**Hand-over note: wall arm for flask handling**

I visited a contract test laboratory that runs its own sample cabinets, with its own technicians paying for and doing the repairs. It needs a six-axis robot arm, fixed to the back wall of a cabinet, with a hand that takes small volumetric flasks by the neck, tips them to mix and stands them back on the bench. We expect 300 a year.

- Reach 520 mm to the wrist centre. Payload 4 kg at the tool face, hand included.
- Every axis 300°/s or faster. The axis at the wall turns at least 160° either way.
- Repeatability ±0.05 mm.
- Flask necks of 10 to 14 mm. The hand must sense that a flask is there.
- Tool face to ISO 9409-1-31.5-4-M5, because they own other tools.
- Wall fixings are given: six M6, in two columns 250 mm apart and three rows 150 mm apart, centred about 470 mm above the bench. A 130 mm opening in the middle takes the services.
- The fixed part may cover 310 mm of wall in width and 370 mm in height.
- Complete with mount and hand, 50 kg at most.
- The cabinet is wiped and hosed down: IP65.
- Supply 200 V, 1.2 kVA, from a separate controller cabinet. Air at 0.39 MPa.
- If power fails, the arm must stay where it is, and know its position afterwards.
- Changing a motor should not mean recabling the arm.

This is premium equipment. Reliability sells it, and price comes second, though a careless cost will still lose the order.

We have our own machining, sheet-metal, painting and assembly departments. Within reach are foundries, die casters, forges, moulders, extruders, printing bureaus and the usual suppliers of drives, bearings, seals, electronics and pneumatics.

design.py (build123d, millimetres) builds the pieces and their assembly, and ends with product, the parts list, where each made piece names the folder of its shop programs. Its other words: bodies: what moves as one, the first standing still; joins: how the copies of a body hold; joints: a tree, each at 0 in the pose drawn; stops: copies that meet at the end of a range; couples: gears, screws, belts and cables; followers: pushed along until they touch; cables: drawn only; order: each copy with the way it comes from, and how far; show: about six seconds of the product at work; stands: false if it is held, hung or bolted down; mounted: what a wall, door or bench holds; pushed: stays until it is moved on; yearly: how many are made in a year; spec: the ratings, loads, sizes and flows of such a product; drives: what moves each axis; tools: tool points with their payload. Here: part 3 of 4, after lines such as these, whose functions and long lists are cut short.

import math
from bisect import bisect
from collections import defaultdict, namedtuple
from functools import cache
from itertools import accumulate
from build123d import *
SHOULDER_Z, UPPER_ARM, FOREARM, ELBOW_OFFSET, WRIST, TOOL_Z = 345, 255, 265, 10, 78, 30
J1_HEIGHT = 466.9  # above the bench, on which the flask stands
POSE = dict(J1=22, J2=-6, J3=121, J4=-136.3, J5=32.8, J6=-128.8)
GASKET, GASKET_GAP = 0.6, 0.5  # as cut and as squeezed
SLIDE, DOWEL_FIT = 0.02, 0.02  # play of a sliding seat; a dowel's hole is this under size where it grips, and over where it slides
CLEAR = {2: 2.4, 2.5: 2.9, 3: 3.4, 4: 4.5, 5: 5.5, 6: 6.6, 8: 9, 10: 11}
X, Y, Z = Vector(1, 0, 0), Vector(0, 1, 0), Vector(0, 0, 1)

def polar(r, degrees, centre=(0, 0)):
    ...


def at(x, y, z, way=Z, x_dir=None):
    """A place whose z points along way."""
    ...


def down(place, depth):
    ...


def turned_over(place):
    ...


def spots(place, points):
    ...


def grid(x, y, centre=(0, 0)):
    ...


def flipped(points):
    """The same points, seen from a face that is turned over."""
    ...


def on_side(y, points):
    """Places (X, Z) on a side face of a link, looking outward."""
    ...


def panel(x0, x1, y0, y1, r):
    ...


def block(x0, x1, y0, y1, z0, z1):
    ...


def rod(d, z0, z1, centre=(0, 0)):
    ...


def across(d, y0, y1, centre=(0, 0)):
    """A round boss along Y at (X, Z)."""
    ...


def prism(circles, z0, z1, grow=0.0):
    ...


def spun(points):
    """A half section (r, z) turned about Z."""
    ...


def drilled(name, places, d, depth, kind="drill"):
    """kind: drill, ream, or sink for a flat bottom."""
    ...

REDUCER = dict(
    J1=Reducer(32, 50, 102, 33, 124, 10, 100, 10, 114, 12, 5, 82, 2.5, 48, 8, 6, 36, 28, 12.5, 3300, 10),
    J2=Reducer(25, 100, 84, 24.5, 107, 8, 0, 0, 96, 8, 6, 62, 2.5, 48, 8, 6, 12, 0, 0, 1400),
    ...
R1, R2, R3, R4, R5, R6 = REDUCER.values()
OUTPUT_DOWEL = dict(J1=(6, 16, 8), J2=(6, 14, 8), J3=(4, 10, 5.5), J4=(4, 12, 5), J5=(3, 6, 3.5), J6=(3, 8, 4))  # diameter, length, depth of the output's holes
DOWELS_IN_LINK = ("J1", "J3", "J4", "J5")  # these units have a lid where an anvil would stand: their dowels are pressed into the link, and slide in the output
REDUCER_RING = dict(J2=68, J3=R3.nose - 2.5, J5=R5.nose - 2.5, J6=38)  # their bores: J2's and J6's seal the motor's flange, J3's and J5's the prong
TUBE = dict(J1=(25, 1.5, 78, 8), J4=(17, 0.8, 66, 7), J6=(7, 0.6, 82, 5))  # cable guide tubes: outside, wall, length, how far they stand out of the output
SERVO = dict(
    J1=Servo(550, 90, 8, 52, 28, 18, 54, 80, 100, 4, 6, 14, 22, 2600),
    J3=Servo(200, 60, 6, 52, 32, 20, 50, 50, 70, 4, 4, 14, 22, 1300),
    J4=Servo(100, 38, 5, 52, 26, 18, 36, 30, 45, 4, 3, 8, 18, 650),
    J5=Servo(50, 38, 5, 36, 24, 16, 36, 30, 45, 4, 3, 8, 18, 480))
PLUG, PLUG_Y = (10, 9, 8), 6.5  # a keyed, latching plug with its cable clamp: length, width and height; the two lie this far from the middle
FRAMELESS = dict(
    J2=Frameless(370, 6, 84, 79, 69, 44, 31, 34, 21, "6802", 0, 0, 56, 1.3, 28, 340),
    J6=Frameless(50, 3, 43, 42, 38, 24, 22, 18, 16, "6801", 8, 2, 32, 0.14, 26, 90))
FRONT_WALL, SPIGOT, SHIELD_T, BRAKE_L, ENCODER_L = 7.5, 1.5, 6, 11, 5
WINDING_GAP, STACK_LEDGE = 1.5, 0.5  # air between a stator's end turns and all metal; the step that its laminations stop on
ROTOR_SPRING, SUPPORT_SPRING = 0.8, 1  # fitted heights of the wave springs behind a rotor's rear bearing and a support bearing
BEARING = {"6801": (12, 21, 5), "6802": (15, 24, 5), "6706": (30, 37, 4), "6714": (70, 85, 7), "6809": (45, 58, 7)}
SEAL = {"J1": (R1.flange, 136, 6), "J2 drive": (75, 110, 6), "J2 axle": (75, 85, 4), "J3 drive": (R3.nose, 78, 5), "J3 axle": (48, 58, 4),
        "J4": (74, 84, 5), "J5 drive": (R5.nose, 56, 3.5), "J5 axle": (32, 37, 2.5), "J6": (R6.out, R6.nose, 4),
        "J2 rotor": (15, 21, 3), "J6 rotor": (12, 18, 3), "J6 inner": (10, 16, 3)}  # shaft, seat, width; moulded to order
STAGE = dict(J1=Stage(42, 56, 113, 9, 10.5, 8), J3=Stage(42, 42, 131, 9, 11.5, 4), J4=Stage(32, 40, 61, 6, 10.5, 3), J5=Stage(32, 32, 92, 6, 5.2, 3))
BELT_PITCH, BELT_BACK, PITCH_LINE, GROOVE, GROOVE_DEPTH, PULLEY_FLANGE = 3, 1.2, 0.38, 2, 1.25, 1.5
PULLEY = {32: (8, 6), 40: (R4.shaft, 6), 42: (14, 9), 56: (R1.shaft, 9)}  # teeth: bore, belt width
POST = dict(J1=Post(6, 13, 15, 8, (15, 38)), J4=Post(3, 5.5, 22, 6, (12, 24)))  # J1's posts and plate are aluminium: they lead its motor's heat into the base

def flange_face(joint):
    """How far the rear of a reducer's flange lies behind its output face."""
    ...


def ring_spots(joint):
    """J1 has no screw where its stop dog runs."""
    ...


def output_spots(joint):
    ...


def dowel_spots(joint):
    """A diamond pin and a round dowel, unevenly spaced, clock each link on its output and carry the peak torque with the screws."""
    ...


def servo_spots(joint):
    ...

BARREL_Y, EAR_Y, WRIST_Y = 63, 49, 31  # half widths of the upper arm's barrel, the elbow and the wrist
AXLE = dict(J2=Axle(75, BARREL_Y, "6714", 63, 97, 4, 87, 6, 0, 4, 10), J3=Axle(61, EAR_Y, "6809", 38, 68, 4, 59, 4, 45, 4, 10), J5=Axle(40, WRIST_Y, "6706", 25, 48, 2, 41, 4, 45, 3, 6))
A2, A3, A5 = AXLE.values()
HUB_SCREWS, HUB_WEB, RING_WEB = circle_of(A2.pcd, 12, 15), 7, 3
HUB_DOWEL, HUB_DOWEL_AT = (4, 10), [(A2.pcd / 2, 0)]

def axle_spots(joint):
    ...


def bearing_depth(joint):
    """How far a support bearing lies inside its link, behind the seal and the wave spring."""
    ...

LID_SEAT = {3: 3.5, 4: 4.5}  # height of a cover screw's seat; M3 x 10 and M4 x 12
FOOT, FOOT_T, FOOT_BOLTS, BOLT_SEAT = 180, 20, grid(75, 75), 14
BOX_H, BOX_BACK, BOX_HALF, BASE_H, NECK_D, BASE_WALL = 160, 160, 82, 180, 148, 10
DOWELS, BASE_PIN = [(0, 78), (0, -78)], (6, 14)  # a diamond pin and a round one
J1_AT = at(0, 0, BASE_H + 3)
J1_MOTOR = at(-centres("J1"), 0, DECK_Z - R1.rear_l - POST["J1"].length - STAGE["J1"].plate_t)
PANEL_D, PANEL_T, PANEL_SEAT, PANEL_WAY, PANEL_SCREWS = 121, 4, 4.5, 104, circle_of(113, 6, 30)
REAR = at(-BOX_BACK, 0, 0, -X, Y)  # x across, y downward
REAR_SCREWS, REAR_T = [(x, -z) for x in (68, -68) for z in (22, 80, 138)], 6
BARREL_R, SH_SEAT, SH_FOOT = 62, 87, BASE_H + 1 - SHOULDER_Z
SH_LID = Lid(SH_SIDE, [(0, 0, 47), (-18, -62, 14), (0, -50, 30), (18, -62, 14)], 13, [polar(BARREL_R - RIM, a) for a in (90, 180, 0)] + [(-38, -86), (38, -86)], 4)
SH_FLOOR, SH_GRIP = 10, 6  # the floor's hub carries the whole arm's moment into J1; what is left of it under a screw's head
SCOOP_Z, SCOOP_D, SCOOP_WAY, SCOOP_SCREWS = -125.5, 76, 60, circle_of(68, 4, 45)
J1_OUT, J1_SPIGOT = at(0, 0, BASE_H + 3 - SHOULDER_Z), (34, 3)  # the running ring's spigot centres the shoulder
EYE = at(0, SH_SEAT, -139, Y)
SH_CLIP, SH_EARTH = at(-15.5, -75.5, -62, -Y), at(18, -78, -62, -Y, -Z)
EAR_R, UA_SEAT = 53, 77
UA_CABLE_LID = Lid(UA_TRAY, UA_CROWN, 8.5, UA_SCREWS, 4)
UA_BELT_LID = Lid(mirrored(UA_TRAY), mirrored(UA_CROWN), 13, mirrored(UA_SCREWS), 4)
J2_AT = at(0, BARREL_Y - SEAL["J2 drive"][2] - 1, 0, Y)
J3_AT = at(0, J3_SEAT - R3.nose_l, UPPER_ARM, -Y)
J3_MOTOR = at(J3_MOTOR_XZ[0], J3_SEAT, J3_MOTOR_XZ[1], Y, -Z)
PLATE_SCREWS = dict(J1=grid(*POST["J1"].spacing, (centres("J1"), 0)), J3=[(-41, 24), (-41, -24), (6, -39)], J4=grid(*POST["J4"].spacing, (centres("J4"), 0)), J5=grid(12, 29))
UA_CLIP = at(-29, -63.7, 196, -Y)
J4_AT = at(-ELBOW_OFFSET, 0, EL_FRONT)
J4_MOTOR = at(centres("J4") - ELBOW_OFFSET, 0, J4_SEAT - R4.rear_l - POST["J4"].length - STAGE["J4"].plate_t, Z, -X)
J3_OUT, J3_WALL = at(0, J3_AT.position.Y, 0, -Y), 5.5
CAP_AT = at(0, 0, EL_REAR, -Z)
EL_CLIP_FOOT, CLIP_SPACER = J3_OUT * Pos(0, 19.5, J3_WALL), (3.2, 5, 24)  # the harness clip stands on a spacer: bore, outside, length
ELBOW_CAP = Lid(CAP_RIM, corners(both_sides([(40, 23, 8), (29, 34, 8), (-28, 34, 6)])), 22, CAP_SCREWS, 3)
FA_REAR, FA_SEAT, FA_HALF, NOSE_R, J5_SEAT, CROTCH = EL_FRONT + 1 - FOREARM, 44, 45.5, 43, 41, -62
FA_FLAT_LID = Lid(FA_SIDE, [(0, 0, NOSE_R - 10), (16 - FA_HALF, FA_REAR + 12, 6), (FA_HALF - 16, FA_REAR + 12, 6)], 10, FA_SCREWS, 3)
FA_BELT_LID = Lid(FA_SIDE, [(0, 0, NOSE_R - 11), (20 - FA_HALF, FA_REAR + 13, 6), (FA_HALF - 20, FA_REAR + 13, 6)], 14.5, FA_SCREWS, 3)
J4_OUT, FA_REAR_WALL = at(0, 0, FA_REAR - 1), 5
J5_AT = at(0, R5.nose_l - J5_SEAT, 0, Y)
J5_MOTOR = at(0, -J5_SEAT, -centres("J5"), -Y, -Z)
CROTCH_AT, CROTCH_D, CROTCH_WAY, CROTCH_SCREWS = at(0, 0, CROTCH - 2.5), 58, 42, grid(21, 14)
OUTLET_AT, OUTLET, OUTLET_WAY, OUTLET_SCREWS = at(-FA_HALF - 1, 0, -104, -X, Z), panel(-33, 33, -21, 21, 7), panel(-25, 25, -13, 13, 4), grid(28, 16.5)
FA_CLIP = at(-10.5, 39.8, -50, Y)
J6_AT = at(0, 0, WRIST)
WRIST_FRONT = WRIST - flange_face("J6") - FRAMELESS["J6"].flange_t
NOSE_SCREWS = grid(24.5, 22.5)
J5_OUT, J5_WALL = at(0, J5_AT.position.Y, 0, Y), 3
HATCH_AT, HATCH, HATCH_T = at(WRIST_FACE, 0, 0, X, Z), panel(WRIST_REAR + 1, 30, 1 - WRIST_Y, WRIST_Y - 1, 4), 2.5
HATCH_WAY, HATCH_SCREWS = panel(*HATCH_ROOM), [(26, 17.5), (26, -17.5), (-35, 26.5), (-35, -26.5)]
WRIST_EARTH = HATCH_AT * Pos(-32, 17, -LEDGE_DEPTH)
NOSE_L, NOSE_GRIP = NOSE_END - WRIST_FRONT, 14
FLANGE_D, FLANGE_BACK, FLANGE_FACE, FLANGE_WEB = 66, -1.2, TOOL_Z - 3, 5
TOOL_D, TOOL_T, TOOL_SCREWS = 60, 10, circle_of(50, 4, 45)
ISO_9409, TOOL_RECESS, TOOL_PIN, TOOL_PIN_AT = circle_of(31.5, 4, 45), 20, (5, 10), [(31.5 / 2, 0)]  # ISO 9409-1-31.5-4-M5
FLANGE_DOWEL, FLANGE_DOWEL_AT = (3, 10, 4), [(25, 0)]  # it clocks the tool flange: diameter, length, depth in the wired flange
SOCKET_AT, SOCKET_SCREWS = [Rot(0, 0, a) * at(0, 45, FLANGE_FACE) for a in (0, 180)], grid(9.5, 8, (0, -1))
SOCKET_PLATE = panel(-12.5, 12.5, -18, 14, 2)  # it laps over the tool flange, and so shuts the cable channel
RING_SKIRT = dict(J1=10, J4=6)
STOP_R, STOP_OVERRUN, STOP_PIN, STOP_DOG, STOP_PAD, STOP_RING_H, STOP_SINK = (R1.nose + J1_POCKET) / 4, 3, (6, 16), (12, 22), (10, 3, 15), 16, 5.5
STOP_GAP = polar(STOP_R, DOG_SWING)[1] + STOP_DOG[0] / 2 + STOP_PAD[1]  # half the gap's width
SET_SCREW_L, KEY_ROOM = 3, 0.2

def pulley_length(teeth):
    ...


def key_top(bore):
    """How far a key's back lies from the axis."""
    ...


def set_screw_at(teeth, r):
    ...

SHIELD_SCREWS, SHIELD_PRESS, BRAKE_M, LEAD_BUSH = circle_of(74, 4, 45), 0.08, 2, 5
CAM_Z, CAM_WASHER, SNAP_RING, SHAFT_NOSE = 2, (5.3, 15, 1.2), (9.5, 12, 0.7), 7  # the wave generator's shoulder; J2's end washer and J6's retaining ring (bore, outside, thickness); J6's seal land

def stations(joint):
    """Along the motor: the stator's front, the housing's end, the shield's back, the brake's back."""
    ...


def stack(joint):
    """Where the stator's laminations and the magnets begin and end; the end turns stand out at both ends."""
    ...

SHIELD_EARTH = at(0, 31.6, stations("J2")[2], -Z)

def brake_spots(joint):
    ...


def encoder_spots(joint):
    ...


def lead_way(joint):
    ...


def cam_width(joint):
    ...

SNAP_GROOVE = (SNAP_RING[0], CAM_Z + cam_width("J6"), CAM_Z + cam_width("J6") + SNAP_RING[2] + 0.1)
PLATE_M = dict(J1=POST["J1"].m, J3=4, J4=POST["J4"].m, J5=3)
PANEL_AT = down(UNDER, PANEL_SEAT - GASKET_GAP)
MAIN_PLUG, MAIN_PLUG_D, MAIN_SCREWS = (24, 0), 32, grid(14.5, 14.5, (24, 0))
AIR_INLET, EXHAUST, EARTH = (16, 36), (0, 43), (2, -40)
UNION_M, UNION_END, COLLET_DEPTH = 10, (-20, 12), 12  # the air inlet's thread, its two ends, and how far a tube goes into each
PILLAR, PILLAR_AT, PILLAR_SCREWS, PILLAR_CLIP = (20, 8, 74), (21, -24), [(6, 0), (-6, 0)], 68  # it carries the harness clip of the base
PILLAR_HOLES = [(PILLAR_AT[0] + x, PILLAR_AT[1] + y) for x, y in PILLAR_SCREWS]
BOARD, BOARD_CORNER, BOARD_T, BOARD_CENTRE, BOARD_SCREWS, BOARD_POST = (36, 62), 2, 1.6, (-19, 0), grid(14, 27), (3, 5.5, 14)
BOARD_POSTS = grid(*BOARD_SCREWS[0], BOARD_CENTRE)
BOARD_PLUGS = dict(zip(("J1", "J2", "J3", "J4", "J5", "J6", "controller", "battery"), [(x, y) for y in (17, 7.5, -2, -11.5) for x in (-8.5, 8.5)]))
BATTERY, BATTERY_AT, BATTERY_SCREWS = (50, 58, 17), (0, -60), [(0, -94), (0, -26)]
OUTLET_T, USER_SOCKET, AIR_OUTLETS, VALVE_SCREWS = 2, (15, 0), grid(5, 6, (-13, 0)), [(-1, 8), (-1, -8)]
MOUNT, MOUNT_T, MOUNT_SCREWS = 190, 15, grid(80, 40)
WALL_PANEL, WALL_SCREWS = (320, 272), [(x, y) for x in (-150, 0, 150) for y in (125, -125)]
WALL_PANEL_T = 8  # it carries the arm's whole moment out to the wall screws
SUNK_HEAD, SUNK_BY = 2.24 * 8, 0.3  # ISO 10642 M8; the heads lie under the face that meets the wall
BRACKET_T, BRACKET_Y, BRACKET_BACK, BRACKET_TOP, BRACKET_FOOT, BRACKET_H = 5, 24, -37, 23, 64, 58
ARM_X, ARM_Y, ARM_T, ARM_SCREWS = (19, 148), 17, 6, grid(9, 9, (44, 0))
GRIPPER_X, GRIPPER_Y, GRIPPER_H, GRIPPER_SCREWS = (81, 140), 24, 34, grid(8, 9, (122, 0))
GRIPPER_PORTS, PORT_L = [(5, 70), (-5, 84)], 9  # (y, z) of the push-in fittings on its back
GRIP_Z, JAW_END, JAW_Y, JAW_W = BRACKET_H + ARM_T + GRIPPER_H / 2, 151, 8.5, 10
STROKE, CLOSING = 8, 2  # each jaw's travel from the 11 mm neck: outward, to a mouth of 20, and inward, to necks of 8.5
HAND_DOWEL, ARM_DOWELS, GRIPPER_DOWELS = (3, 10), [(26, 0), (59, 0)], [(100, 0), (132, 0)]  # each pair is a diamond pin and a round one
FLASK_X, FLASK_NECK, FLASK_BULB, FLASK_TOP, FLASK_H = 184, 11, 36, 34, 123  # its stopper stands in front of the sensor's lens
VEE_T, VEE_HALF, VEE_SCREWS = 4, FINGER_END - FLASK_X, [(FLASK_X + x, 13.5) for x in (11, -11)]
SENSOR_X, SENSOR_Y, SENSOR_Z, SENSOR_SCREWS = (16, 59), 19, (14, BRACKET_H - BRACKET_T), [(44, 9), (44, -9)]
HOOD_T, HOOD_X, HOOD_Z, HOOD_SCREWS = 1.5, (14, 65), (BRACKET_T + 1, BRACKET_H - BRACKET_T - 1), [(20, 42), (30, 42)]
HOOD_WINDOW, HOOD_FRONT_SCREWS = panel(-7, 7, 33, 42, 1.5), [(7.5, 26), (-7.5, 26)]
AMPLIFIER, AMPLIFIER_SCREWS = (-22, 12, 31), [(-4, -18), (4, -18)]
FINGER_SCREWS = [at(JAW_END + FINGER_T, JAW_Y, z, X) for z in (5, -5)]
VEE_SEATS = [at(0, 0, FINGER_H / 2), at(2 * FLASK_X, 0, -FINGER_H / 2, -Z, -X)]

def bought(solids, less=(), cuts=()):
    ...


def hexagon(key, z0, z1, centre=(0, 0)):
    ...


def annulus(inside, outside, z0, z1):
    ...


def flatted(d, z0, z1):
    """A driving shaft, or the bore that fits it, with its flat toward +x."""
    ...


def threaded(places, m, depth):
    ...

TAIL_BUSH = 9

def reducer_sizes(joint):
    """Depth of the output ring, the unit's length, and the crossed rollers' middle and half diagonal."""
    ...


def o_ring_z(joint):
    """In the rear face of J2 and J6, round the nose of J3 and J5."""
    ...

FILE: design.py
def plug_places(joint):
    """Where the power lead and the encoder lead leave a motor's plugs, along z."""
    if joint in SERVO:
        s = SERVO[joint]
        return [at(s.frame / 2 - 1, y, -s.stator_l - s.brake_l - s.encoder_l / 2, X) for y in (PLUG_Y, -PLUG_Y)]
    back = stations(joint)[3] - ENCODER_L
    return [at(x, 9, back - 11, -Z) for x in (6, -6)] if joint == "J2" else [at(x, 4, back - 5.5, Y) for x in (11.5, -11.5)]


def make_motor_plug():
    length, w, h = PLUG
    return bought([block(-w / 2, w / 2, -h / 2, h / 2, -length, 0), block(-1, 1, -h / 2 - 1, 0, -length, -2)])


def plugs(joint):
    return [place * make_motor_plug() for place in plug_places(joint)]


def make_servo_encoder(joint):
    s = SERVO[joint]
    top, face = -s.stator_l - s.brake_l, s.frame / 2 - 5
    body = rod(s.encoder_d, top - s.encoder_l, top) + block(0, face, -13, 13, top - s.encoder_l, top)
    return bought(body, [block(face, s.frame, -s.frame, s.frame, top - s.encoder_l, top), *plugs(joint)])


def make_frameless_stator(joint):
    m, front, turns = FRAMELESS[joint], stations(joint)[0], FRAMELESS[joint].stator - 2 * (STACK_LEDGE + WINDING_GAP)
    return bought([annulus(m.stator_bore, m.stator, *stack(joint)), annulus(m.stator_bore + 1, turns, front - m.stator_l, front)])


def make_frameless_rotor(joint):
    return bought(annulus(FRAMELESS[joint].rotor_bore, FRAMELESS[joint].stator_bore - 1, *stack(joint)))


def encoder_threads(joint):
    return threaded(spots(at(0, 0, stations(joint)[3], -Z), encoder_spots(joint)), BRAKE_M, 4.5)


def make_brake(joint):
    m, (_, _, top, end) = FRAMELESS[joint], stations(joint)
    back = at(0, 0, end, -Z)
    less = [rod(REDUCER[joint].shaft + 1, end, top), rod(m.brake - 9, top - 4.1, top - 0.9)] + ([rod(5, end, top, lead_way(joint))] if joint == "J6" else [])
    return bought(rod(m.brake, end, top), less, [drilled("screws", spots(back, brake_spots(joint)), CLEAR[BRAKE_M], BRAKE_L, "sink"), drilled("heads", spots(back, brake_spots(joint)), 4.4, 3, "sink"), encoder_threads(joint)])


def make_brake_disc(joint):
    top = stations(joint)[2]
    return bought(rod(FRAMELESS[joint].brake - 10, top - 4, top - 1), flatted(REDUCER[joint].shaft, top - 4, top - 1))


def make_encoder_head(joint):
    """Its cap has two keyed sockets: one for the encoder, and one on which the stator's, the brake's and the earth's tails end."""
    m, top, (length, w, h) = FRAMELESS[joint], stations(joint)[3], PLUG
    back = at(0, 0, top - ENCODER_L, -Z)
    sockets = [place * block(-w / 2 - 1.5, w / 2 + 1.5, -h / 2 - 1.5, h / 2 + 1.5, -length - 1, -4) for place in plug_places(joint)]
    less = [rod(17, top - 3, top), *plugs(joint)] + [rod(TAIL_BUSH, top - ENCODER_L, top)] * (joint == "J6")
    return bought([rod(m.encoder, top - ENCODER_L, top), *sockets], less, [drilled("screws", spots(back, encoder_spots(joint)), CLEAR[BRAKE_M], ENCODER_L, "sink")])


def make_encoder_ring(joint):
    top = stations(joint)[3]
    return bought(rod(16, top - 2.5, top - 0.5), flatted(REDUCER[joint].shaft + 0.02, top - 2.5, top - 0.5))


LUG_T, LUG_END = 1, (13, 0, 2.5)


def make_main_connector():
    """z = 0 on the panel's outer face."""
    x, y = grid(14.5, 14.5)[0]
    less = [rod(CLEAR[3], 0, 3, p) for p in grid(x, y)] + [rod(MAIN_PLUG_D - 5, 4, 16) - block(-1.5, 1.5, 11, 20, 4, 16)]
    return bought([prism(panel(-18.5, 18.5, -18.5, 18.5, 4), 0, 3), rod(MAIN_PLUG_D, -18, 16)], less)


def make_air_inlet():
    """A bulkhead union with a collet at each end; z = 0 on the panel's outer face."""
    inner, outer = UNION_END
    return bought([hexagon(12, 0, 4), rod(UNION_M, inner, outer)], [rod(4, outer - COLLET_DEPTH, outer), rod(4, inner, inner + COLLET_DEPTH), rod(2.5, inner, outer)])


def make_air_inlet_nut():
    return bought(hexagon(12, 0, 3), rod(UNION_M, 0, 3))


def make_exhaust_silencer():
    return bought([hexagon(8, 0, 3), rod(7, 3, 9), rod(5, -4, 0)], rod(3, -4, 7))


def make_earth_terminal(m):
    """A ring terminal on its toothed washer; the wire leaves toward +x."""
    barrel = Solid.make_cylinder(2, LUG_END[0] - 6, Plane((6, 0, LUG_END[2]), z_dir=X))
    return bought([rod(2 * m, 0, LUG_T), block(0, 9, -1.5, 1.5, 0, LUG_T), barrel], rod(m + 0.3, 0, LUG_T))


def make_battery():
    (w, length, h), d, long = BATTERY, 14.5, 50.5  # ER14505
    cells = [Solid.make_cylinder(d / 2, long, Plane((x, -long / 2, h - d / 2), z_dir=Y)) for x in (-15.5, 0, 15.5)]
    ears = block(-5, 5, -length / 2 - 10, length / 2 + 10, 0, 3)
    return bought([block(-w / 2, w / 2, -length / 2, length / 2, 0, h - 5), ears, *cells], [rod(CLEAR[3], 0, 4, (0, y - BATTERY_AT[1])) for _, y in BATTERY_SCREWS])


VALVE_THREADS = threaded(spots(at(0, 0, -GASKET_GAP), VALVE_SCREWS), 3, 6)


def make_valves():
    """Under the outlet plate, whose inner face is z = 0; its four push-in fittings and the user socket stand through it."""
    fittings = [rod(7, -GASKET_GAP, 9, p) for p in AIR_OUTLETS]
    return bought([prism(panel(-23.5, 23.5, -11.5, 11.5, 3), -17, -GASKET_GAP), rod(14, -GASKET_GAP, 9, USER_SOCKET), *fittings], [rod(4, 3, 9, p) for p in AIR_OUTLETS] + [block(-24, 5, -0.3, 0.3, -17, -8)], [VALVE_THREADS])


def make_blanking_plug():
    """In a spare outlet; z = 0 on the outlet plate's inner face."""
    return bought([rod(4.04, 3, 9), rod(5.5, 9, 11)])


def make_socket_cap():
    return bought(spun([(0, 9.6), (7, 9.6), (7, OUTLET_T), (9, OUTLET_T), (9, 4), (10, 4), (10, 10), (9, 11), (0, 11)]))


def make_tool_socket():
    less = [rod(CLEAR[2.5], 0, 2, p) for p in SOCKET_SCREWS] + [block(-4.5, 4.5, -6.5, 6.5, 1.5, 6) - block(3, 5, -1, 1, 0, 6)]
    return bought([prism(SOCKET_PLATE, 0, 1.5), prism(panel(-5.5, 5.5, -7.5, 7.5, 2.8), -8, 1.5), block(-5.8, 5.8, -8, 8, 1.5, 6)], less)


def make_tool_plug():
    return bought([block(-4.52, 4.52, -6.52, 6.52, 1.5, 6) - block(3, 5, -1, 1, 0, 6), prism(panel(-7, 7, -8, 8, 2), 6, 13)])


GRIPPER_THREADS = threaded(spots(at(0, 0, BRACKET_H + ARM_T, -Z), GRIPPER_SCREWS), 4, 7.5)
JAW_THREADS = threaded([at(JAW_END, JAW_Y, z, X) for z in (5, -5)], 3, 7.5)


def jaw_foot(y0, y1, play):
    x = GRIPPER_X[1]
    return block(x - 9 - play, x - 4 + play, y0, y1, -7 - play, 7 + play) + block(x - 5, x + 0.5, y0, y1, -4 - play, 4 + play)

def make_gripper_body():
    top, (x0, x1) = BRACKET_H + ARM_T, GRIPPER_X
    ways = [Pos(0, 0, GRIP_Z) * jaw_foot(y, y + JAW_W + STROKE + CLOSING, 0.04) for y in (JAW_Y - JAW_W / 2 - CLOSING, -JAW_Y - JAW_W / 2 - STROKE)]
    details = [block(x0, x0 + 34, s * GRIPPER_Y - 2.5, s * GRIPPER_Y + 2.5, GRIP_Z - 2, GRIP_Z + 2) for s in (1, -1)]
    details += [across(5, s * GRIPPER_Y, s * (GRIPPER_Y - 4), (x0 + 24, GRIP_Z + dz)) for s in (1, -1) for dz in (9, -9)]
    details += [block(x1 - 12.5, x1 - 12, s * GRIPPER_Y - 0.5, s * GRIPPER_Y + 0.5, top, top + GRIPPER_H) for s in (1, -1)]  # the seam of the jaws' guide
    fittings = [annulus(4, 8, 0, PORT_L).moved(at(x0, y, z, -X)) for y, z in GRIPPER_PORTS]
    return bought([block(x0, x1, -GRIPPER_Y, GRIPPER_Y, top, top + GRIPPER_H), *fittings], ways + details,
                  [GRIPPER_THREADS, drilled("dowel holes", spots(at(0, 0, top, -Z), GRIPPER_DOWELS), HAND_DOWEL[0] + DOWEL_FIT, 5.5, "sink")])


def make_gripper_jaw():
    return bought([jaw_foot(y0 := JAW_Y - JAW_W / 2, y0 + JAW_W, 0), block(GRIPPER_X[1] + 0.5, JAW_END, y0, y0 + JAW_W, -9, 9)], cuts=[JAW_THREADS])


SENSOR_FEET = spots(at(HOOD_X[1] - HOOD_T, 0, 0, X), HOOD_FRONT_SCREWS)
SENSOR_THREADS = [threaded(spots(at(0, 0, SENSOR_Z[1]), SENSOR_SCREWS), 3, 6.5), threaded(on_side(SENSOR_Y, HOOD_SCREWS) + on_side(-SENSOR_Y, HOOD_SCREWS) + SENSOR_FEET, 3, 6)]
AMPLIFIER_THREADS = threaded(spots(at(0, 0, SENSOR_Z[1]), AMPLIFIER_SCREWS), 3, 6.5)


def make_sensor():
    return bought([block(*SENSOR_X, -SENSOR_Y, SENSOR_Y, *SENSOR_Z), block(SENSOR_X[1], SENSOR_X[1] + 3, -6.5, 6.5, 33.5, 41.5), *[place * rod(6, -5, 0) for place in SENSOR_FEET]], cuts=SENSOR_THREADS)


def make_amplifier():
    return bought(block(*AMPLIFIER[:2], -BRACKET_Y, 12 - BRACKET_Y, AMPLIFIER[2], SENSOR_Z[1]), cuts=[AMPLIFIER_THREADS])


CABLE_TIES = [at(-66, 20, 26, Vector(-1, -2, 1).normalized(), Vector(-1, 0, -1)), at(-40, 38, 22, Vector(-2, -1, 1).normalized(), Vector(-1, 0, -2))]


def make_cable_tie():
    """Drawn tight round two leads, which run along z."""
    pair = [(1.5, 0, 1.7), (-1.5, 0, 1.7)]
    return bought([prism(pair, -1.25, 1.25, 1), block(3.5, 7.5, -2, 2, -2, 2)], prism(pair, -2, 2))


def make_flask():
    """z = 0 on top of its stopper, the bulb toward +z."""
    r, big, h = FLASK_NECK / 2, FLASK_BULB / 2, FLASK_H
    with BuildPart() as flask:
        with BuildSketch(Plane.XZ):
            with BuildLine():
                Polyline((big - 6, h), (0, h), (0, 0), (r - 1, 0), (r - 1, 7), (r, 7), (r, h - 40))
                Spline((r, h - 40), (r + 4, h - 28), (big, h - 11), (big - 6, h), tangents=((0, 1), (-1, 0.5)))
            make_face()
        revolve(axis=Axis.Z)
        add(spun([(0, 9), (r - 1, 9), (r - 1, h - 38), (r + 2.6, h - 28), (big - 2, h - 13), (big - 2, h - 6.5), (big - 6.5, h - 1.5), (0, h - 1.5)]), mode=Mode.SUBTRACT)
    return flask.part


# ---------------------------------------------------------------- Where the links stand
BASE = at(0, 0, J1_HEIGHT, -Y, -Z)
SHOULDER = BASE * Pos(0, 0, SHOULDER_Z) * Rot(0, 0, POSE["J1"])
UPPER = SHOULDER * Rot(0, POSE["J2"], 0)
ELBOW = UPPER * Pos(0, 0, UPPER_ARM) * Rot(0, POSE["J3"], 0)
FORE = ELBOW * Pos(-ELBOW_OFFSET, 0, FOREARM) * Rot(0, 0, POSE["J4"])
WRIST_AT = FORE * Rot(0, POSE["J5"], 0)
FLANGE = WRIST_AT * J6_AT * Rot(0, 0, POSE["J6"])
HAND = FLANGE * Pos(0, 0, TOOL_Z)
FRAME = {"base": BASE, "shoulder": SHOULDER, "upper arm": UPPER, "elbow": ELBOW, "forearm": FORE, "wrist": WRIST_AT, "flange": FLANGE}

# Each reducer: the body and place of its ring, and of its output
RING = dict(J1=("base", BASE * J1_AT), J2=("upper arm", UPPER * J2_AT), J3=("upper arm", UPPER * J3_AT), J4=("elbow", ELBOW * J4_AT), J5=("forearm", FORE * J5_AT), J6=("wrist", WRIST_AT * J6_AT))
OUTPUT = dict(J1=("shoulder", SHOULDER * J1_OUT), J2=("shoulder", SHOULDER * J2_AT), J3=("elbow", ELBOW * J3_OUT), J4=("forearm", FORE * J4_OUT), J5=("wrist", WRIST_AT * J5_OUT), J6=("flange", FLANGE))
MOTOR = dict(J1=BASE * J1_MOTOR, J3=UPPER * J3_MOTOR, J4=ELBOW * J4_MOTOR, J5=FORE * J5_MOTOR, **{j: down(RING[j][1], flange_face(j)) for j in FRAMELESS})
OUTLET_PLATE = FORE * down(OUTLET_AT, -GASKET_GAP)
BOARD_AT = turned_over(BASE * PANEL_AT * Pos(*BOARD_CENTRE, -BOARD_POST[2]))
BASE_EARTH = turned_over(BASE * PANEL_AT * Pos(*EARTH))
PILLAR_PLACE = turned_over(BASE * PANEL_AT * Pos(*PILLAR_AT))
BASE_CLIP, EL_CLIP = PILLAR_PLACE * at(0, -PILLAR[1] / 2, PILLAR_CLIP, -Y, -X), ELBOW * EL_CLIP_FOOT * Pos(0, 0, CLIP_SPACER[2]) * Rot(0, 0, 180)
MOTOR_EARTH = dict(J2=MOTOR["J2"] * SHIELD_EARTH, J6=WRIST_AT * WRIST_EARTH)
BATTERY_PLACE = turned_over(BASE * REAR * Pos(*BATTERY_AT, GASKET_GAP))

# ---------------------------------------------------------------- The copies, in their order of assembly
# All screws are A4-80 and set with threadlocker. Pilots and faces that part the inside from the outside without a gasket
# (running rings, hub, axles, wrist nose, wired flange, tool flange) get anaerobic flange sealant; neither film is drawn
PLACES, BODIES, JOINS, ORDER, COUPLES = defaultdict(list), defaultdict(list), [], [], []


def point(place, *local):
    return (place * Pos(*local)).position


def heading(place, way=Z):
    return point(place, *way) - place.position


def numbers(vector):
    return [round(v, 5) for v in vector]


def fit_unit(steps, parts, way=Z, travel=30, **how):
    """One step: parts (piece, body, place) come in along way, in the first one's frame."""
    names = []
    for piece, body, place in parts:
        PLACES[piece].append(place)
        names.append(f"{piece}-{len(PLACES[piece])}")
        BODIES[body].append(names[-1])
    steps.append({"put": names, **(how or {"from": numbers(heading(parts[0][2], way)), "travel": travel})})
    return names


def fit(steps, piece, body, place, way=Z, travel=30, **how):
    return fit_unit(steps, [(piece, body, place)], way, travel, **how)[0]


def fit_group(steps, name, group, place, way, travel):
    steps += [{"group": name, "steps": group}, {"put": ["@" + name], "from": numbers(heading(place, way)), "travel": travel}]


def screws(steps, body, place, points, grip, m, length, kind="Screw"):
    """grip: how far their heads lie above the place."""
    return fit_unit(steps, [(f"{kind} M{m}x{length}", body, place * Pos(x, y, grip)) for x, y in points], travel=length + 2)


def close(steps, body, place, gasket_piece, piece, points, grip, m, length, travel=30, kind="Button screw"):
    fit(steps, gasket_piece, body, down(place, (GASKET - GASKET_GAP) / 2), travel=travel)
    fit(steps, piece, body, down(place, -GASKET_GAP), travel=travel)
    screws(steps, body, place, points, GASKET_GAP + grip, m, length, kind)


def close_lid(body, place, gasket_piece, piece, lid, gasket_place=None):
    fit(ORDER, gasket_piece, body, down(gasket_place or place, (GASKET - GASKET_GAP) / 2), -Z if gasket_place else Z)
    fit(ORDER, piece, body, down(place, -GASKET_GAP))
    screws(ORDER, body, place, lid.screws, GASKET_GAP + LID_SEAT[lid.m], lid.m, 2 * lid.m + 4)


def press_seal(steps, name, body, place, housing):
    JOINS.append([fit(steps, f"{name} seal", body, place, travel=10), housing, "press"])


def press_bearing(steps, name, place, outer_body, inner_body, way=Z, travel=20):
    return fit_unit(steps, [(f"Bearing {name} outer ring", outer_body, place), (f"Bearing {name} inner ring", inner_body, place)], way, travel)


def press_dowels(steps, body, places, size, housing, depth):
    """They stand out of the places' faces, and go depth into them."""
    JOINS.extend([pin, housing, "press"] for pin in fit_unit(steps, [("Dowel {}x{}".format(*size), body, down(p, depth)) for p in places], travel=depth + 2))


def press_pin_pair(steps, body, place, points, size, housing, depth, round_pin=None):
    """A diamond pin, then a round one. The diamond's lands stand square to the line between them, so it takes up the scatter of their distance."""
    (first, second), line = spots(down(place, depth), points), Vector(*points[1]) - Vector(*points[0])
    pins = [("Diamond pin {}x{}".format(*size), body, first * Rot(0, 0, math.degrees(math.atan2(line.Y, line.X)))), (round_pin or "Dowel {}x{}".format(*size), body, second)]
    JOINS.extend([pin, housing, "press"] for pin in fit_unit(steps, pins, travel=depth + 2))


def press_link_dowels(steps, joint, link, depth):
    """Into the bare link; the anvil backs its wall through the opening by which the output screws go in. Those of J1 and J4 pass the running ring."""
    body, out = OUTPUT[joint]
    face = turned_over(down(out, -RING_WEB if joint in RING_SKIRT else 0))
    press_pin_pair(steps, body, face, flipped(dowel_spots(joint)), OUTPUT_DOWEL[joint][:2], link, depth)


def support(steps, joint, body, parent, place, housing):
    """The ball bearing opposite a reducer, pressed in by its outer ring; then its wave spring and seal."""
    name = AXLE[joint].bearing
    JOINS.append([press_bearing(steps, name, down(place, bearing_depth(joint) + BEARING[name][2]), body, parent)[0], housing, "press"])
    fit(steps, f"{joint} wave spring", parent, down(place, bearing_depth(joint)), travel=10)
    press_seal(steps, joint + " axle", body, place, housing)


def fit_axle(joint, body, place):
    a = AXLE[joint]
    fit(ORDER, f"{joint} axle", body, place)
    screws(ORDER, body, place, axle_spots(joint), a.flange_t, a.m, a.screw_l)


def fit_pulley(steps, teeth, body, place, way):
    bore = PULLEY[teeth][0]
    fit(steps, f"Key for {bore} shaft", body, down(place, -pulley_length(teeth) / 2), X, 5)
    name = fit(steps, f"Pulley {teeth}", body, place, way, 20)
    fit(steps, f"Set screw M3x{SET_SCREW_L}", body, place * set_screw_at(teeth, key_top(bore) + SET_SCREW_L), travel=20)
    return name


def fit_reducer(steps, joint, travel=60):
    """A reducer, with its pulley if a belt drives it, and posts at J1 and J4; gives that pulley."""
    (body, place), r, spinning = RING[joint], REDUCER[joint], f"{joint} input"
    parts = [(f"{joint} circular spline", body, place), (f"{joint} crossed roller bearing", body, place), (f"{joint} flexspline", *OUTPUT[joint]), (f"{joint} wave generator", spinning, place)]
    COUPLES.append({"follows": spinning, "drive": joint, "ratio": r.ratio if joint == "J2" else -r.ratio, "between": [f"{joint} wave generator-1", f"{joint} flexspline-1"], "unit": True})
    group, length, (*dowel, depth), (link, out) = [], reducer_sizes(joint)[1], OUTPUT_DOWEL[joint], OUTPUT[joint]
    fit_unit(group, parts)
    if joint not in DOWELS_IN_LINK:
        press_pin_pair(group, link, out, dowel_spots(joint), dowel, f"{joint} flexspline-1", depth)
    if joint in REDUCER_RING:
        fit(steps if joint in FRAMELESS else group, f"{joint} O-ring", body, down(place, -o_ring_z(joint)))
    if joint in FRAMELESS:
        return fit_group(steps, f"{joint} reducer", group, place, Z, travel)
    teeth, end = STAGE[joint].driven, down(place, length + r.shaft_l)
    if joint in POST:
        wheel = fit_pulley(group, teeth, spinning, turned_over(down(end, -pulley_length(teeth))), Z)
        fit_unit(group, [(f"{joint} post", body, p) for p in spots(down(place, length), grid(*POST[joint].spacing))], -Z)
    else:
        wheel = fit_pulley(group, teeth, spinning, end, -Z)
    fit_group(steps, f"{joint} reducer", group, place, Z if joint in POST else -Z, travel)
    return wheel


def ring_screws(steps, joint, length, grip=0):
    body, place = RING[joint]
    behind = joint in ("J3", "J5")
    face = turned_over(down(place, flange_face(joint))) if behind else down(place, REDUCER[joint].nose_l)
    screws(steps, body, face, flipped(ring_spots(joint)) if behind else ring_spots(joint), grip, REDUCER[joint].m, length)


def output_screws(joint, grip, length):
    screws(ORDER, *OUTPUT[joint], output_spots(joint), grip, REDUCER[joint].out_m, length)


def plug_parts(joint):
    return [(f"{joint} motor plug", RING[joint][0], MOTOR[joint] * place) for place in plug_places(joint)]


def fit_servo(joint, wheel, way, travel, screw_l):
    """Motor, plate and pulley go in as one; then the belt, and the screws that hold its tension."""
    s, stage, body, place, group = SERVO[joint], STAGE[joint], RING[joint][0], MOTOR[joint], []
    fit_unit(group, [(f"{joint} motor {part}", f"{joint} motor" if part == "rotor" else body, place) for part in ("stator", "rotor", "brake", "encoder")] + plug_parts(joint))
    fit(group, f"{joint} motor plate", body, place)
    screws(group, body, turned_over(place), flipped(servo_spots(joint)), s.flange_t, s.m, s.flange_t + stage.plate_t)
    driver = fit_pulley(group, stage.driver, f"{joint} motor", down(place, PULLEY_FLANGE - stage.start), Z)
    axis, toward = heading(place), RING[joint][1].position - place.position
    belt_at = at(*point(place, 0, 0, stage.start + 0.5), axis, toward - axis * toward.dot(axis))
    if joint == "J4":  # it comes in on the motor's pulley, and slides over the free end of the other, which lies open in the plate's fork
        belt = fit(group, "J4 belt", body, belt_at, travel=12)
    fit_group(ORDER, f"{joint} servo", group, place, way, travel)
    if joint != "J4":  # it is slipped over the pulleys while the plate is slack in its slots; J1's goes up through the plate's fork, then over the motor's shaft
        belt = fit(ORDER, f"{joint} belt", body, belt_at, in_place="threaded")
    face = turned_over(place) if joint in POST else down(place, -stage.plate_t)
    screws(ORDER, body, face, PLATE_SCREWS[joint], 0, PLATE_M[joint], screw_l)
    COUPLES.append({"follows": f"{joint} motor", "drive": f"{joint} input", "between": [driver, wheel], "belt": belt})


def fit_frameless(steps, joint, travel):
    """The rotor gets its magnets and bearings on the bench, and slides into the stator as one."""
    m, body, place, spinning, group, rotor = FRAMELESS[joint], RING[joint][0], MOTOR[joint], f"{joint} input", [], []
    (_, end, back, brake), width = stations(joint), BEARING[m.bearing][2]
    housing = fit(group, f"{joint} motor housing", body, place)
    JOINS.append([fit(group, f"{joint} motor stator", body, place, -Z, 40), housing, "glue"])
    shaft = fit(rotor, f"{joint} rotor shaft", spinning, place)
    JOINS.append([fit(rotor, f"{joint} motor rotor", spinning, place, -Z, 55), shaft, "glue"])
    for z, side in ((-FRONT_WALL, Z), (end + 1 - width, -Z)):
        JOINS.append([press_bearing(rotor, m.bearing, down(place, -z), body, spinning, side, 25)[1], shaft, "press"])
    fit_group(group, f"{joint} rotor", rotor, place, -Z, 65)
    fit(group, f"{joint} rotor spring", body, down(place, width + ROTOR_SPRING - end - 1), -Z, 20)
    shield = fit(group, f"{joint} end shield", body, place, -Z, 25)
    JOINS.append([fit(group, "Lead bush", body, place * Pos(*lead_way(joint), back), -Z, 10), shield, "press"])
    if joint == "J2":
        screws(group, body, place * at(0, 0, back, -Z), SHIELD_SCREWS, 0, 2.5, 10)
        fit_earth(group, body, MOTOR_EARTH[joint], 3, 6)
    else:
        JOINS.append([shield, housing, "press"])
    JOINS.append([fit(group, f"{joint} rotor seal", body, down(place, -SPIGOT), travel=20), housing, "press"])
    fit_unit(group, [(f"{joint} brake", body, place), (f"{joint} brake disc", spinning, place)], -Z, 20)
    screws(group, body, place * at(0, 0, brake, -Z), brake_spots(joint), -3, BRAKE_M, 12)
    JOINS.append([fit(group, f"{joint} encoder ring", spinning, place, -Z, 10), shaft, "glue"])
    head = fit_unit(group, [(f"{joint} encoder head", body, place)] + plug_parts(joint), -Z, 10)[0]
    screws(group, body, place * at(0, 0, brake, -Z), encoder_spots(joint), ENCODER_L, BRAKE_M, 8)
    if joint == "J6":
        JOINS.append([fit(group, "J6 tail bush", body, place * at(0, 0, brake - ENCODER_L, -Z), travel=15), head, "press"])
    fit_group(steps, f"{joint} built-in motor", group, place, Z, travel)


def fit_guide_tube(joint, holder):
    (body, place), (_, _, length, proud), group = OUTPUT[joint], TUBE[joint], []
    tube = fit(group, f"{joint} guide tube", body, place)
    for piece, end in (("J4 harness grommet" if joint == "J4" else f"{joint} tube bush", down(place, -proud)), (f"{joint} tube bush", turned_over(down(place, length - proud)))):
        JOINS.append([fit(group, piece, body, end, travel=6), tube, "press"])
    fit_group(ORDER, f"{joint} guide tube with bushes", group, place, Z, length + 5)
    JOINS.append([tube, holder, "glue"])


def fit_clip(steps, piece, body, place, length=6, **how):
    fit(steps, piece, body, place, **how)
    screws(steps, body, place, [(0, 0)], 1.5, 3, length)


def fit_earth(steps, body, place, m, length):
    fit(steps, "Earth terminal" if m == 4 else "Motor earth terminal", body, place, travel=25)
    screws(steps, body, place, [(0, 0)], LUG_T, m, length)


def fit_j1_stop():
    place, group = down(RING["J1"][1], R1.nose_l), []
    ring = fit(group, "J1 stop ring", "base", place)
    pads = spots(down(place, STOP_PAD[2] - STOP_RING_H), [(STOP_R - 3, side * (STOP_GAP - STOP_PAD[1] / 2)) for side in (1, -1)])
    JOINS.extend([pad, ring, "glue"] for pad in fit_unit(group, [("J1 stop pad", "base", p) for p in pads], travel=20))
    fit_group(ORDER, "stop ring with pads", group, place, Z, 40)
    ring_screws(ORDER, "J1", 30, STOP_RING_H - STOP_SINK)
    fit(ORDER, "J1 stop dog", "J1 stop dog", place * Pos(STOP_R, 0), travel=35)


def build_base():
    base = fit(ORDER, "Base", "base", BASE)
    wheel = fit_reducer(ORDER, "J1", 100)
    fit_j1_stop()
    fit_servo("J1", wheel, -X, 200, 14)
    press_seal(ORDER, "J1", "base", BASE * at(0, 0, BASE_H), base)
    place, group = BASE * PANEL_AT, []
    fit(group, "Connector panel", "base", place)
    fit(group, "Main connector", "base", place * Pos(*MAIN_PLUG, PANEL_T))
    screws(group, "base", place, MAIN_SCREWS, PANEL_T + 3, 3, 6)
    fit(group, "Air inlet", "base", place * Pos(*AIR_INLET, PANEL_T))
    fit(group, "Air inlet nut", "base", turned_over(place * Pos(*AIR_INLET)), travel=20)
    fit(group, "Exhaust silencer", "base", place * Pos(*EXHAUST, PANEL_T))
    fit_earth(group, "base", BASE_EARTH, 4, 5)
    fit(group, "Harness pillar", "base", PILLAR_PLACE)
    screws(group, "base", place, PILLAR_HOLES, PANEL_T, 3, 10)
    fit_clip(group, "Base harness clip", "base", BASE_CLIP, 8)
    fit_unit(group, [("Board post", "base", p) for p in spots(place, BOARD_POSTS)], -Z)
    screws(group, "base", place, BOARD_POSTS, PANEL_T, 3, 8)
    fit(group, "Encoder board", "base", BOARD_AT)
    screws(group, "base", BOARD_AT, BOARD_SCREWS, BOARD_T, 3, 6)
    fit(ORDER, "Panel gasket", "base", down(place, (GASKET + GASKET_GAP) / 2))
    fit_group(ORDER, "panel", group, place, Z, 95)
    screws(ORDER, "base", place, PANEL_SCREWS, PANEL_T, 4, 10)
    place, group = BASE * REAR, []
    fit(group, "Rear plate", "base", down(place, -GASKET_GAP))
    fit(group, "Battery", "base", BATTERY_PLACE)
    screws(group, "base", BATTERY_PLACE, [(0, y - BATTERY_AT[1]) for _, y in BATTERY_SCREWS], 3, 3, 6)
    fit(ORDER, "Rear gasket", "base", down(place, (GASKET - GASKET_GAP) / 2))
    fit_group(ORDER, "rear plate", group, place, Z, 30)
    screws(ORDER, "base", place, REAR_SCREWS, GASKET_GAP + REAR_T, 5, 12, "Button screw")
    fit(ORDER, "Base O-ring", "base", down(BASE, -0.95), -Z)
    place, group = down(BASE, MOUNT_T), []
    plate = fit(group, "Mounting plate", "base", place)
    press_pin_pair(group, "base", BASE, DOWELS, BASE_PIN, plate, 8, "Locating pin")
    fit(group, "Wall panel", "base", down(place, WALL_PANEL_T), -Z)
    screws(group, "base", turned_over(place), MOUNT_SCREWS, WALL_PANEL_T - SUNK_BY, 8, 20, "Countersunk screw")
    fit_group(ORDER, "wall mount", group, place, -Z, 40)
    fit_unit(ORDER, [("Washer M10", "base", p) for p in spots(down(BASE, -BOLT_SEAT), FOOT_BOLTS)])
    screws(ORDER, "base", BASE, FOOT_BOLTS, BOLT_SEAT + 2, 10, 30)
    return screws(ORDER, "base", place, WALL_SCREWS, 0, 6, 20, "Button screw")


def build_shoulder():
    fit_guide_tube("J1", "J1 flexspline-1")
    place, group = OUTPUT["J1"][1], []
    ring = fit(group, "J1 running ring", "shoulder", place)
    JOINS.append([fit(group, "J1 stop pin", "shoulder", place * Pos(-STOP_R, 0, -STOP_PIN[1]), -Z, 12), ring, "press"])
    fit_group(ORDER, "running ring with stop pin", group, place, Z, 30)
    group = []
    shoulder = fit(group, "Shoulder", "shoulder", SHOULDER)
    press_link_dowels(group, "J1", shoulder, SH_GRIP)
    fit_group(ORDER, "shoulder with its pins", group, SHOULDER, Z, 30)
    output_screws("J1", RING_WEB + SH_GRIP, 20)
    close(ORDER, "shoulder", SHOULDER * at(0, 0, SCOOP_Z), "Scoop gasket", "Scoop cover", SCOOP_SCREWS, 3, 3, 8)
    fit(ORDER, "Eyebolt", "shoulder", SHOULDER * EYE, travel=16)


def build_upper_arm():
    group = []
    arm = fit(group, "Upper arm", "upper arm", UPPER)
    fit_frameless(group, "J2", 120)
    fit_reducer(group, "J2")
    ring_screws(group, "J2", 25)
    cam = down(MOTOR["J2"], -CAM_Z - cam_width("J2"))
    fit(group, "J2 end washer", "J2 input", cam)
    screws(group, "J2 input", cam, [(0, 0)], CAM_WASHER[2], 5, 12)
    JOINS.append([fit(group, "J2 end cap", "shoulder", down(OUTPUT["J2"][1], 0.5), travel=10), "J2 flexspline-1", "press"])
    press_seal(group, "J2 drive", "upper arm", UPPER * at(0, BARREL_Y, 0, Y), arm)
    support(group, "J2", "upper arm", "shoulder", UPPER * at(0, -BARREL_Y, 0, -Y), arm)
    fit_group(ORDER, "upper arm with J2", group, SHOULDER, Z, 140)
    hub = SHOULDER * at(0, A2.seat_y, 0, Y)
    press_dowels(ORDER, "shoulder", spots(hub, HUB_DOWEL_AT), HUB_DOWEL, "Shoulder-1", HUB_DOWEL[1] - A2.flange_t)
    fit(ORDER, "J2 hub", "shoulder", hub, travel=40)
    output_screws("J2", HUB_WEB, 16)
    screws(ORDER, "shoulder", hub, HUB_SCREWS, A2.flange_t, A2.m, A2.screw_l)
    fit_axle("J2", "shoulder", SHOULDER * at(0, -A2.seat_y, 0, -Y))
    fit_clip(ORDER, "Base harness clip", "shoulder", SHOULDER * SH_CLIP)
    fit_earth(ORDER, "shoulder", SHOULDER * SH_EARTH, 4, 6)


def build_elbow():
    group = []
    elbow = fit(group, "Elbow", "elbow", ELBOW)
    press_link_dowels(group, "J3", elbow, J3_WALL)
    press_seal(group, "J3 drive", "elbow", ELBOW * at(0, EAR_Y, 0, Y), elbow)
    support(group, "J3", "elbow", "upper arm", ELBOW * at(0, -EAR_Y, 0, -Y), elbow)
    fit_group(ORDER, "elbow with bearing", group, UPPER, Z, 160)
    wheel = fit_reducer(ORDER, "J3")
    ring_screws(ORDER, "J3", 12)
    output_screws("J3", J3_WALL, 12)
    fit_servo("J3", wheel, Z, 130, 10)
    fit_clip(ORDER, "Harness clip", "upper arm", UPPER * UA_CLIP)
    wheel = fit_reducer(ORDER, "J4", 70)
    ring_screws(ORDER, "J4", 16)
    fit_servo("J4", wheel, -Z, 140, 8)
    fit(ORDER, "Clip spacer", "elbow", ELBOW * EL_CLIP_FOOT, travel=120)
    fit_clip(ORDER, "Harness clip", "elbow", EL_CLIP, 30, way=Y, travel=70)
    fit_axle("J3", "upper arm", UPPER * at(0, -A3.seat_y, UPPER_ARM, -Y))
    press_seal(ORDER, "J4", "elbow", ELBOW * J4_AT, elbow)


def build_forearm():
    fit_guide_tube("J4", "J4 flexspline-1")
    fit(ORDER, "J4 running ring", *OUTPUT["J4"])
    group = []
    forearm = fit(group, "Forearm", "forearm", FORE)
    press_link_dowels(group, "J4", forearm, FA_REAR_WALL)
    fit_group(ORDER, "forearm with its pins", group, FORE, Z, 30)
    output_screws("J4", RING_WEB + FA_REAR_WALL, 16)
    close(ORDER, "forearm", FORE * CROTCH_AT, "Crotch gasket", "Crotch cover", CROTCH_SCREWS, 2, 3, 6)
    group = []
    fit(group, "Outlet plate", "forearm", OUTLET_PLATE)
    fit(group, "Outlet gasket", "forearm", down(OUTLET_PLATE, (GASKET + GASKET_GAP) / 2), -Z)
    valves = fit(group, "Valves", "forearm", OUTLET_PLATE, -Z)
    screws(group, "forearm", OUTLET_PLATE, VALVE_SCREWS, OUTLET_T, 3, 6, "Button screw")
    fit(group, "Socket cap", "forearm", OUTLET_PLATE * Pos(*USER_SOCKET))
    plugs_in = fit_unit(group, [("Blanking plug", "forearm", p) for p in spots(OUTLET_PLATE, AIR_OUTLETS[2:])], travel=10)
    JOINS.extend([plug, valves, "press"] for plug in plugs_in)  # the fitting's collet grips the stem
    fit_group(ORDER, "outlet plate", group, OUTLET_PLATE, Z, 30)
    screws(ORDER, "forearm", OUTLET_PLATE, OUTLET_SCREWS, OUTLET_T, 3, 8, "Button screw")


def build_wrist():
    group = []
    wrist = fit(group, "Wrist", "wrist", WRIST_AT)
    press_link_dowels(group, "J5", wrist, J5_WALL)
    fit_earth(group, "wrist", MOTOR_EARTH["J6"], 3, 6)
    press_seal(group, "J5 drive", "wrist", WRIST_AT * at(0, -WRIST_Y, 0, -Y), wrist)
    support(group, "J5", "wrist", "forearm", WRIST_AT * at(0, WRIST_Y, 0, Y), wrist)
    fit_group(ORDER, "wrist with bearing", group, FORE, Z, 110)
    wheel = fit_reducer(ORDER, "J5", 40)
    ring_screws(ORDER, "J5", 8)
    output_screws("J5", J5_WALL, 8)
    fit_axle("J5", "forearm", FORE * at(0, A5.seat_y, 0, Y))
    fit_servo("J5", wheel, Z, 90, 8)
    fit_clip(ORDER, "Wrist harness clip", "forearm", FORE * FA_CLIP, 5)
    fit_frameless(ORDER, "J6", 65)
    fit_reducer(ORDER, "J6", 30)
    ring_screws(ORDER, "J6", 12)
    fit(ORDER, "J6 retaining ring", "J6 input", down(MOTOR["J6"], -SNAP_GROOVE[1]), in_place="wound")  # a spiral ring, wound into its groove through the output's bore
    JOINS.append([fit(ORDER, "J6 inner seal", "flange", down(FLANGE, reducer_sizes("J6")[0] - 1 - SEAL["J6 inner"][2]), travel=15), "J6 flexspline-1", "press"])
    place = WRIST_AT * at(0, 0, WRIST_FRONT)
    nose = fit(ORDER, "Wrist nose", "wrist", place)
    screws(ORDER, "wrist", place, NOSE_SCREWS, NOSE_GRIP, 3, 20)
    press_seal(ORDER, "J6", "wrist", down(place, -NOSE_L), nose)
    close(ORDER, "wrist", WRIST_AT * HATCH_AT, "Hatch gasket", "Wrist hatch", HATCH_SCREWS, HATCH_T, 3, 8, 8)
    fit(ORDER, "Wired flange", "flange", FLANGE)
    output_screws("J6", FLANGE_WEB, 10)
    fit_guide_tube("J6", "Wired flange-1")
    place = FLANGE * at(0, 0, TOOL_Z - TOOL_T)
    press_dowels(ORDER, "flange", spots(place, FLANGE_DOWEL_AT), FLANGE_DOWEL[:2], "Wired flange-1", FLANGE_DOWEL[2])
    fit(ORDER, "Tool flange", "flange", place)
    screws(ORDER, "flange", place, TOOL_SCREWS, TOOL_T - 6.5, 3, 10)
    for place in SOCKET_AT:
        close(ORDER, "flange", FLANGE * place, "Socket gasket", "Tool socket", SOCKET_SCREWS, 1.5, 2.5, 6, kind="Screw")

def close_covers():
    def side(frame, y):
        return frame * (at(0, y, 0, Y, -X) if y > 0 else at(0, y, 0, -Y))
    for y in (SH_SEAT, -SH_SEAT):
        close_lid("shoulder", side(SHOULDER, y), "Shoulder gasket", "Shoulder cover", SH_LID)
    close_lid("upper arm", side(UPPER, UA_SEAT), "Upper arm gasket", "Upper arm belt cover", UA_BELT_LID, UPPER * at(0, UA_SEAT + GASKET_GAP, 0, -Y))
    close_lid("upper arm", side(UPPER, -UA_SEAT), "Upper arm gasket", "Upper arm cable cover", UA_CABLE_LID)
    close_lid("elbow", ELBOW * CAP_AT, "Elbow gasket", "Elbow cover", ELBOW_CAP)
    close_lid("forearm", side(FORE, -FA_SEAT), "Forearm gasket", "Forearm belt cover", FA_BELT_LID)
    close_lid("forearm", side(FORE, FA_SEAT), "Forearm gasket", "Forearm cable cover", FA_FLAT_LID)


def build_hand():
    JOINS.append([fit(ORDER, "Tool plug", "flange", FLANGE * down(SOCKET_AT[0], -GASKET_GAP)), "Tool socket-1", "press"])  # its seal grips, and its own latch holds it
    arm, group = down(HAND, -BRACKET_H), []
    bracket = fit(group, "Hand bracket", "flange", HAND)
    JOINS.append([fit(group, "Centring boss", "flange", HAND, -Z, 8), bracket, "press"])
    press_dowels(group, "flange", spots(turned_over(HAND), TOOL_PIN_AT), TOOL_PIN, bracket, BRACKET_T)
    press_pin_pair(group, "flange", arm, ARM_DOWELS, HAND_DOWEL, bracket, BRACKET_T - 0.5)
    fit_group(ORDER, "bracket with its pins", group, HAND, Z, 30)
    screws(ORDER, "flange", HAND, ISO_9409, BRACKET_T, 5, 10)
    fit(ORDER, "Sensor amplifier", "flange", HAND, -Y)
    fit(ORDER, "Sensor", "flange", HAND, X, 60)
    screws(ORDER, "flange", HAND, AMPLIFIER_SCREWS + SENSOR_SCREWS, BRACKET_H, 3, 10)
    group = []
    jaws = [("left jaw", down(HAND, -GRIP_Z)), ("right jaw", turned_over(down(HAND, -GRIP_Z)))]
    plate = fit(group, "Hand arm", "flange", arm)
    press_pin_pair(group, "flange", down(arm, -ARM_T), GRIPPER_DOWELS, HAND_DOWEL, plate, 5)
    fit_unit(group, [("Gripper body", "flange", HAND)] + [("Gripper jaw", *jaw) for jaw in jaws])
    screws(group, "flange", turned_over(arm), GRIPPER_SCREWS, 0, 4, 12)
    fit_group(ORDER, "gripper on its arm", group, HAND, Z, 30)
    screws(ORDER, "flange", arm, ARM_SCREWS, ARM_T, 4, 10)
    fit(ORDER, "Sensor hood", "flange", HAND, X, 55)
    for y in (SENSOR_Y + HOOD_T, -SENSOR_Y - HOOD_T):
        fit_unit(ORDER, [("Button screw M3x6", "flange", HAND * p) for p in on_side(y, HOOD_SCREWS)], travel=8)
    fit_unit(ORDER, [("Screw M3x6", "flange", HAND * down(p, -HOOD_T)) for p in SENSOR_FEET], travel=8)
    for body, place in jaws:
        fit(ORDER, "Finger", body, place, X)
        fit_unit(ORDER, [("Screw M3x10", body, place * p) for p in FINGER_SCREWS], travel=12)
        for face in VEE_SEATS:
            fit(ORDER, "Vee plate", body, place * face, travel=10)
            screws(ORDER, body, place * face, VEE_SCREWS, VEE_T, 3, 8)
    fit_unit(ORDER, [("Cable tie", "flange", HAND * p) for p in CABLE_TIES], in_place="tied")
    fit(ORDER, "Flask", "flange", HAND * Pos(FLASK_X, 0, FLASK_TOP), travel=70)


WALL_FIXINGS = build_base()
for build in (build_shoulder, build_upper_arm, build_elbow, build_forearm, build_wrist, close_covers, build_hand):
    build()


def copies(piece, part):
    return [place * part for place in PLACES[piece]]


# ---------------------------------------------------------------- Cables
HEAVY, POWER, SIGNAL, TOOL_LEAD, EARTH_WIRE, TAIL, AIR, BEND = 5, 3.5, 3, 4, 2.5, 1.5, 4, 3.3  # diameters of the leads and the air tube; bend radius in diameters
LEAD_PITCH = 4
CORE, SECOND = LEAD_PITCH / math.sqrt(3), 2 * LEAD_PITCH / math.sqrt(3)
# How the harness is laid up: the further a lead goes, the nearer the middle it lies, where twist stretches it least.
LAY = {"J6 power": (CORE, 30), "tool": (CORE, 150), "J6 encoder": (CORE, 270), "air": (SECOND, 90), "J5 encoder": (SECOND, 210), "J5 power": (SECOND, 330),
       "J4 power": (6.1, 251), "J4 encoder": (6.1, 289), "J3 power": (6.9, 153), "J3 encoder": (7.2, 187), "J2 power": (6.9, 30), "J2 encoder": (7.1, 118), "earth": (7.2, 355)}


def way(body, *points, place=None):
    return [(body, point(place or FRAME[body], *p)) for p in points]


# The harness lies on the axis of every joint that it passes, and is clipped in base, shoulder, upper arm, elbow and forearm, so that no plug takes its twist.
# Between the clips its fine-stranded ETFE cores lie loose and greased in a braided sleeve, with no jacket and no tie; a bow before the J1 and J4 tubes gives the length that twist takes up.
HARNESS = (way("base", (5.5, 9.5, 60), (5.5, 9.5, 84), (0, 0, 98))
           + way("shoulder", (0, 0, -139.5), (0, -48, -139.5), (0, -64.4, -107), (0, -86, -72), (0, -88.5, 0))
           + way("upper arm", (0, -58, 0), (0, -39, 37), (12, -39, 72), (14, -46, 100), (8, -70, 135), (-15, -72.7, 180), (-15, -72.7, 212), (0, -72.7, UPPER_ARM))
           + way("elbow", (0, -36, 0), (-14, 0.5, -3), (-14, 0.5, 28), (-18, 0, 41), (-ELBOW_OFFSET, 0, 55))
           + way("forearm", (0, 0, -121), (0, 46, -123), (0, 45.5, -64), (0, 46.5, 0))
           + way("wrist", (0, 27, 0)))
IN_SHOULDER, AT_J2, IN_UPPER_ARM, IN_ELBOW, AT_J4, AT_J5 = 6, 8, 10, 17, 21, 25  # how many of its corners a lead takes before it branches off


def strand(lead, count):
    """The first count corners of a lead of the harness."""
    aside = heading(SHOULDER, Vector(*polar(*LAY[lead])))
    stops = [(HARNESS[0][0], HARNESS[0][1] + aside)]
    for (_, before), (body, here), (_, after) in zip(HARNESS, HARNESS[1:count], HARNESS[2:]):
        come, go = (here - before).normalized(), (after - here).normalized()
        mitre = aside - come * (aside.dot(come + go) / come.dot(come + go))
        stops.append((body, here + mitre))
        aside = mitre - go * mitre.dot(go)
    return stops


def cable(d, finish, stops):
    return {"d": d, "finish": finish, "through": [[body, numbers(here), numbers(ahead.normalized())] for body, here, ahead in stops]}


def laid(d, finish, stops):
    """A lead that runs straight between its corners and takes each in an arc."""
    through = [(*stops[0], stops[1][1] - stops[0][1])]
    for (_, before), (body, here), (_, after) in zip(stops, stops[1:], stops[2:]):
        come, go = (here - before).normalized(), (after - here).normalized()
        angle = math.radians(come.get_angle(go))
        reach = max(BEND * d * math.tan(angle / 2), 1.5)
        middle = [(body, here + (go - come) * (reach * math.tan(angle / 4) / 2 / math.sin(angle / 2)), come + go)] if angle > 1 else []
        through += [(body, here - come * reach, come), *middle, (body, here + go * reach, go)]
    return cable(d, finish, through + [(*stops[-1], stops[-1][1] - stops[-2][1])])


def draped(d, stops):
    """A black lead that hangs free in one flowing curve."""
    points = [here for _, here in stops]
    ways = [(b - a).normalized() for a, b in zip(points, points[1:])]
    return cable(d, "black rubber", [(*stop, come + go) for stop, come, go in zip(stops, ways[:1] + ways, ways + ways[-1:])])


def from_connector(x, y, rise=36):
    return way("base", *[(MAIN_PLUG[0] + x, y, z) for z in (18, rise)])


def from_board(plug, rise=24, pin=0):
    return way("base", *[(pin, 0, z) for z in (BOARD_T, rise)], place=BOARD_AT * Pos(*BOARD_PLUGS[plug]))


def to_plug(joint, plug, straight):
    """The last corner before a motor's plug, and the plug: 0 is the power plug, 1 the encoder's."""
    return way(RING[joint][0], (0, 0, straight), (0, 0, 0), place=MOTOR[joint] * plug_places(joint)[plug])


def from_harness(lead, count):
    r, angle = LAY[lead]
    return from_connector(*polar(1.6 * r, angle + POSE["J1"])) + strand(lead, count)


def power_lead(joint, d, count, tail):
    return laid(d, "orange plastic", from_harness(f"{joint} power", count) + tail)


def encoder_lead(joint, count, tail):
    return laid(SIGNAL, "green plastic", from_board(joint) + strand(f"{joint} encoder", count) + tail)


def motor_tail(joint, d, finish, *points):
    """Inside a built-in drive, to the power socket on its encoder's cap."""
    return laid(d, finish, way(RING[joint][0], *points, place=MOTOR[joint]))


def to_earth(body, place, straight=10):
    return way(body, Vector(LUG_END) + X * straight, LUG_END, place=place)
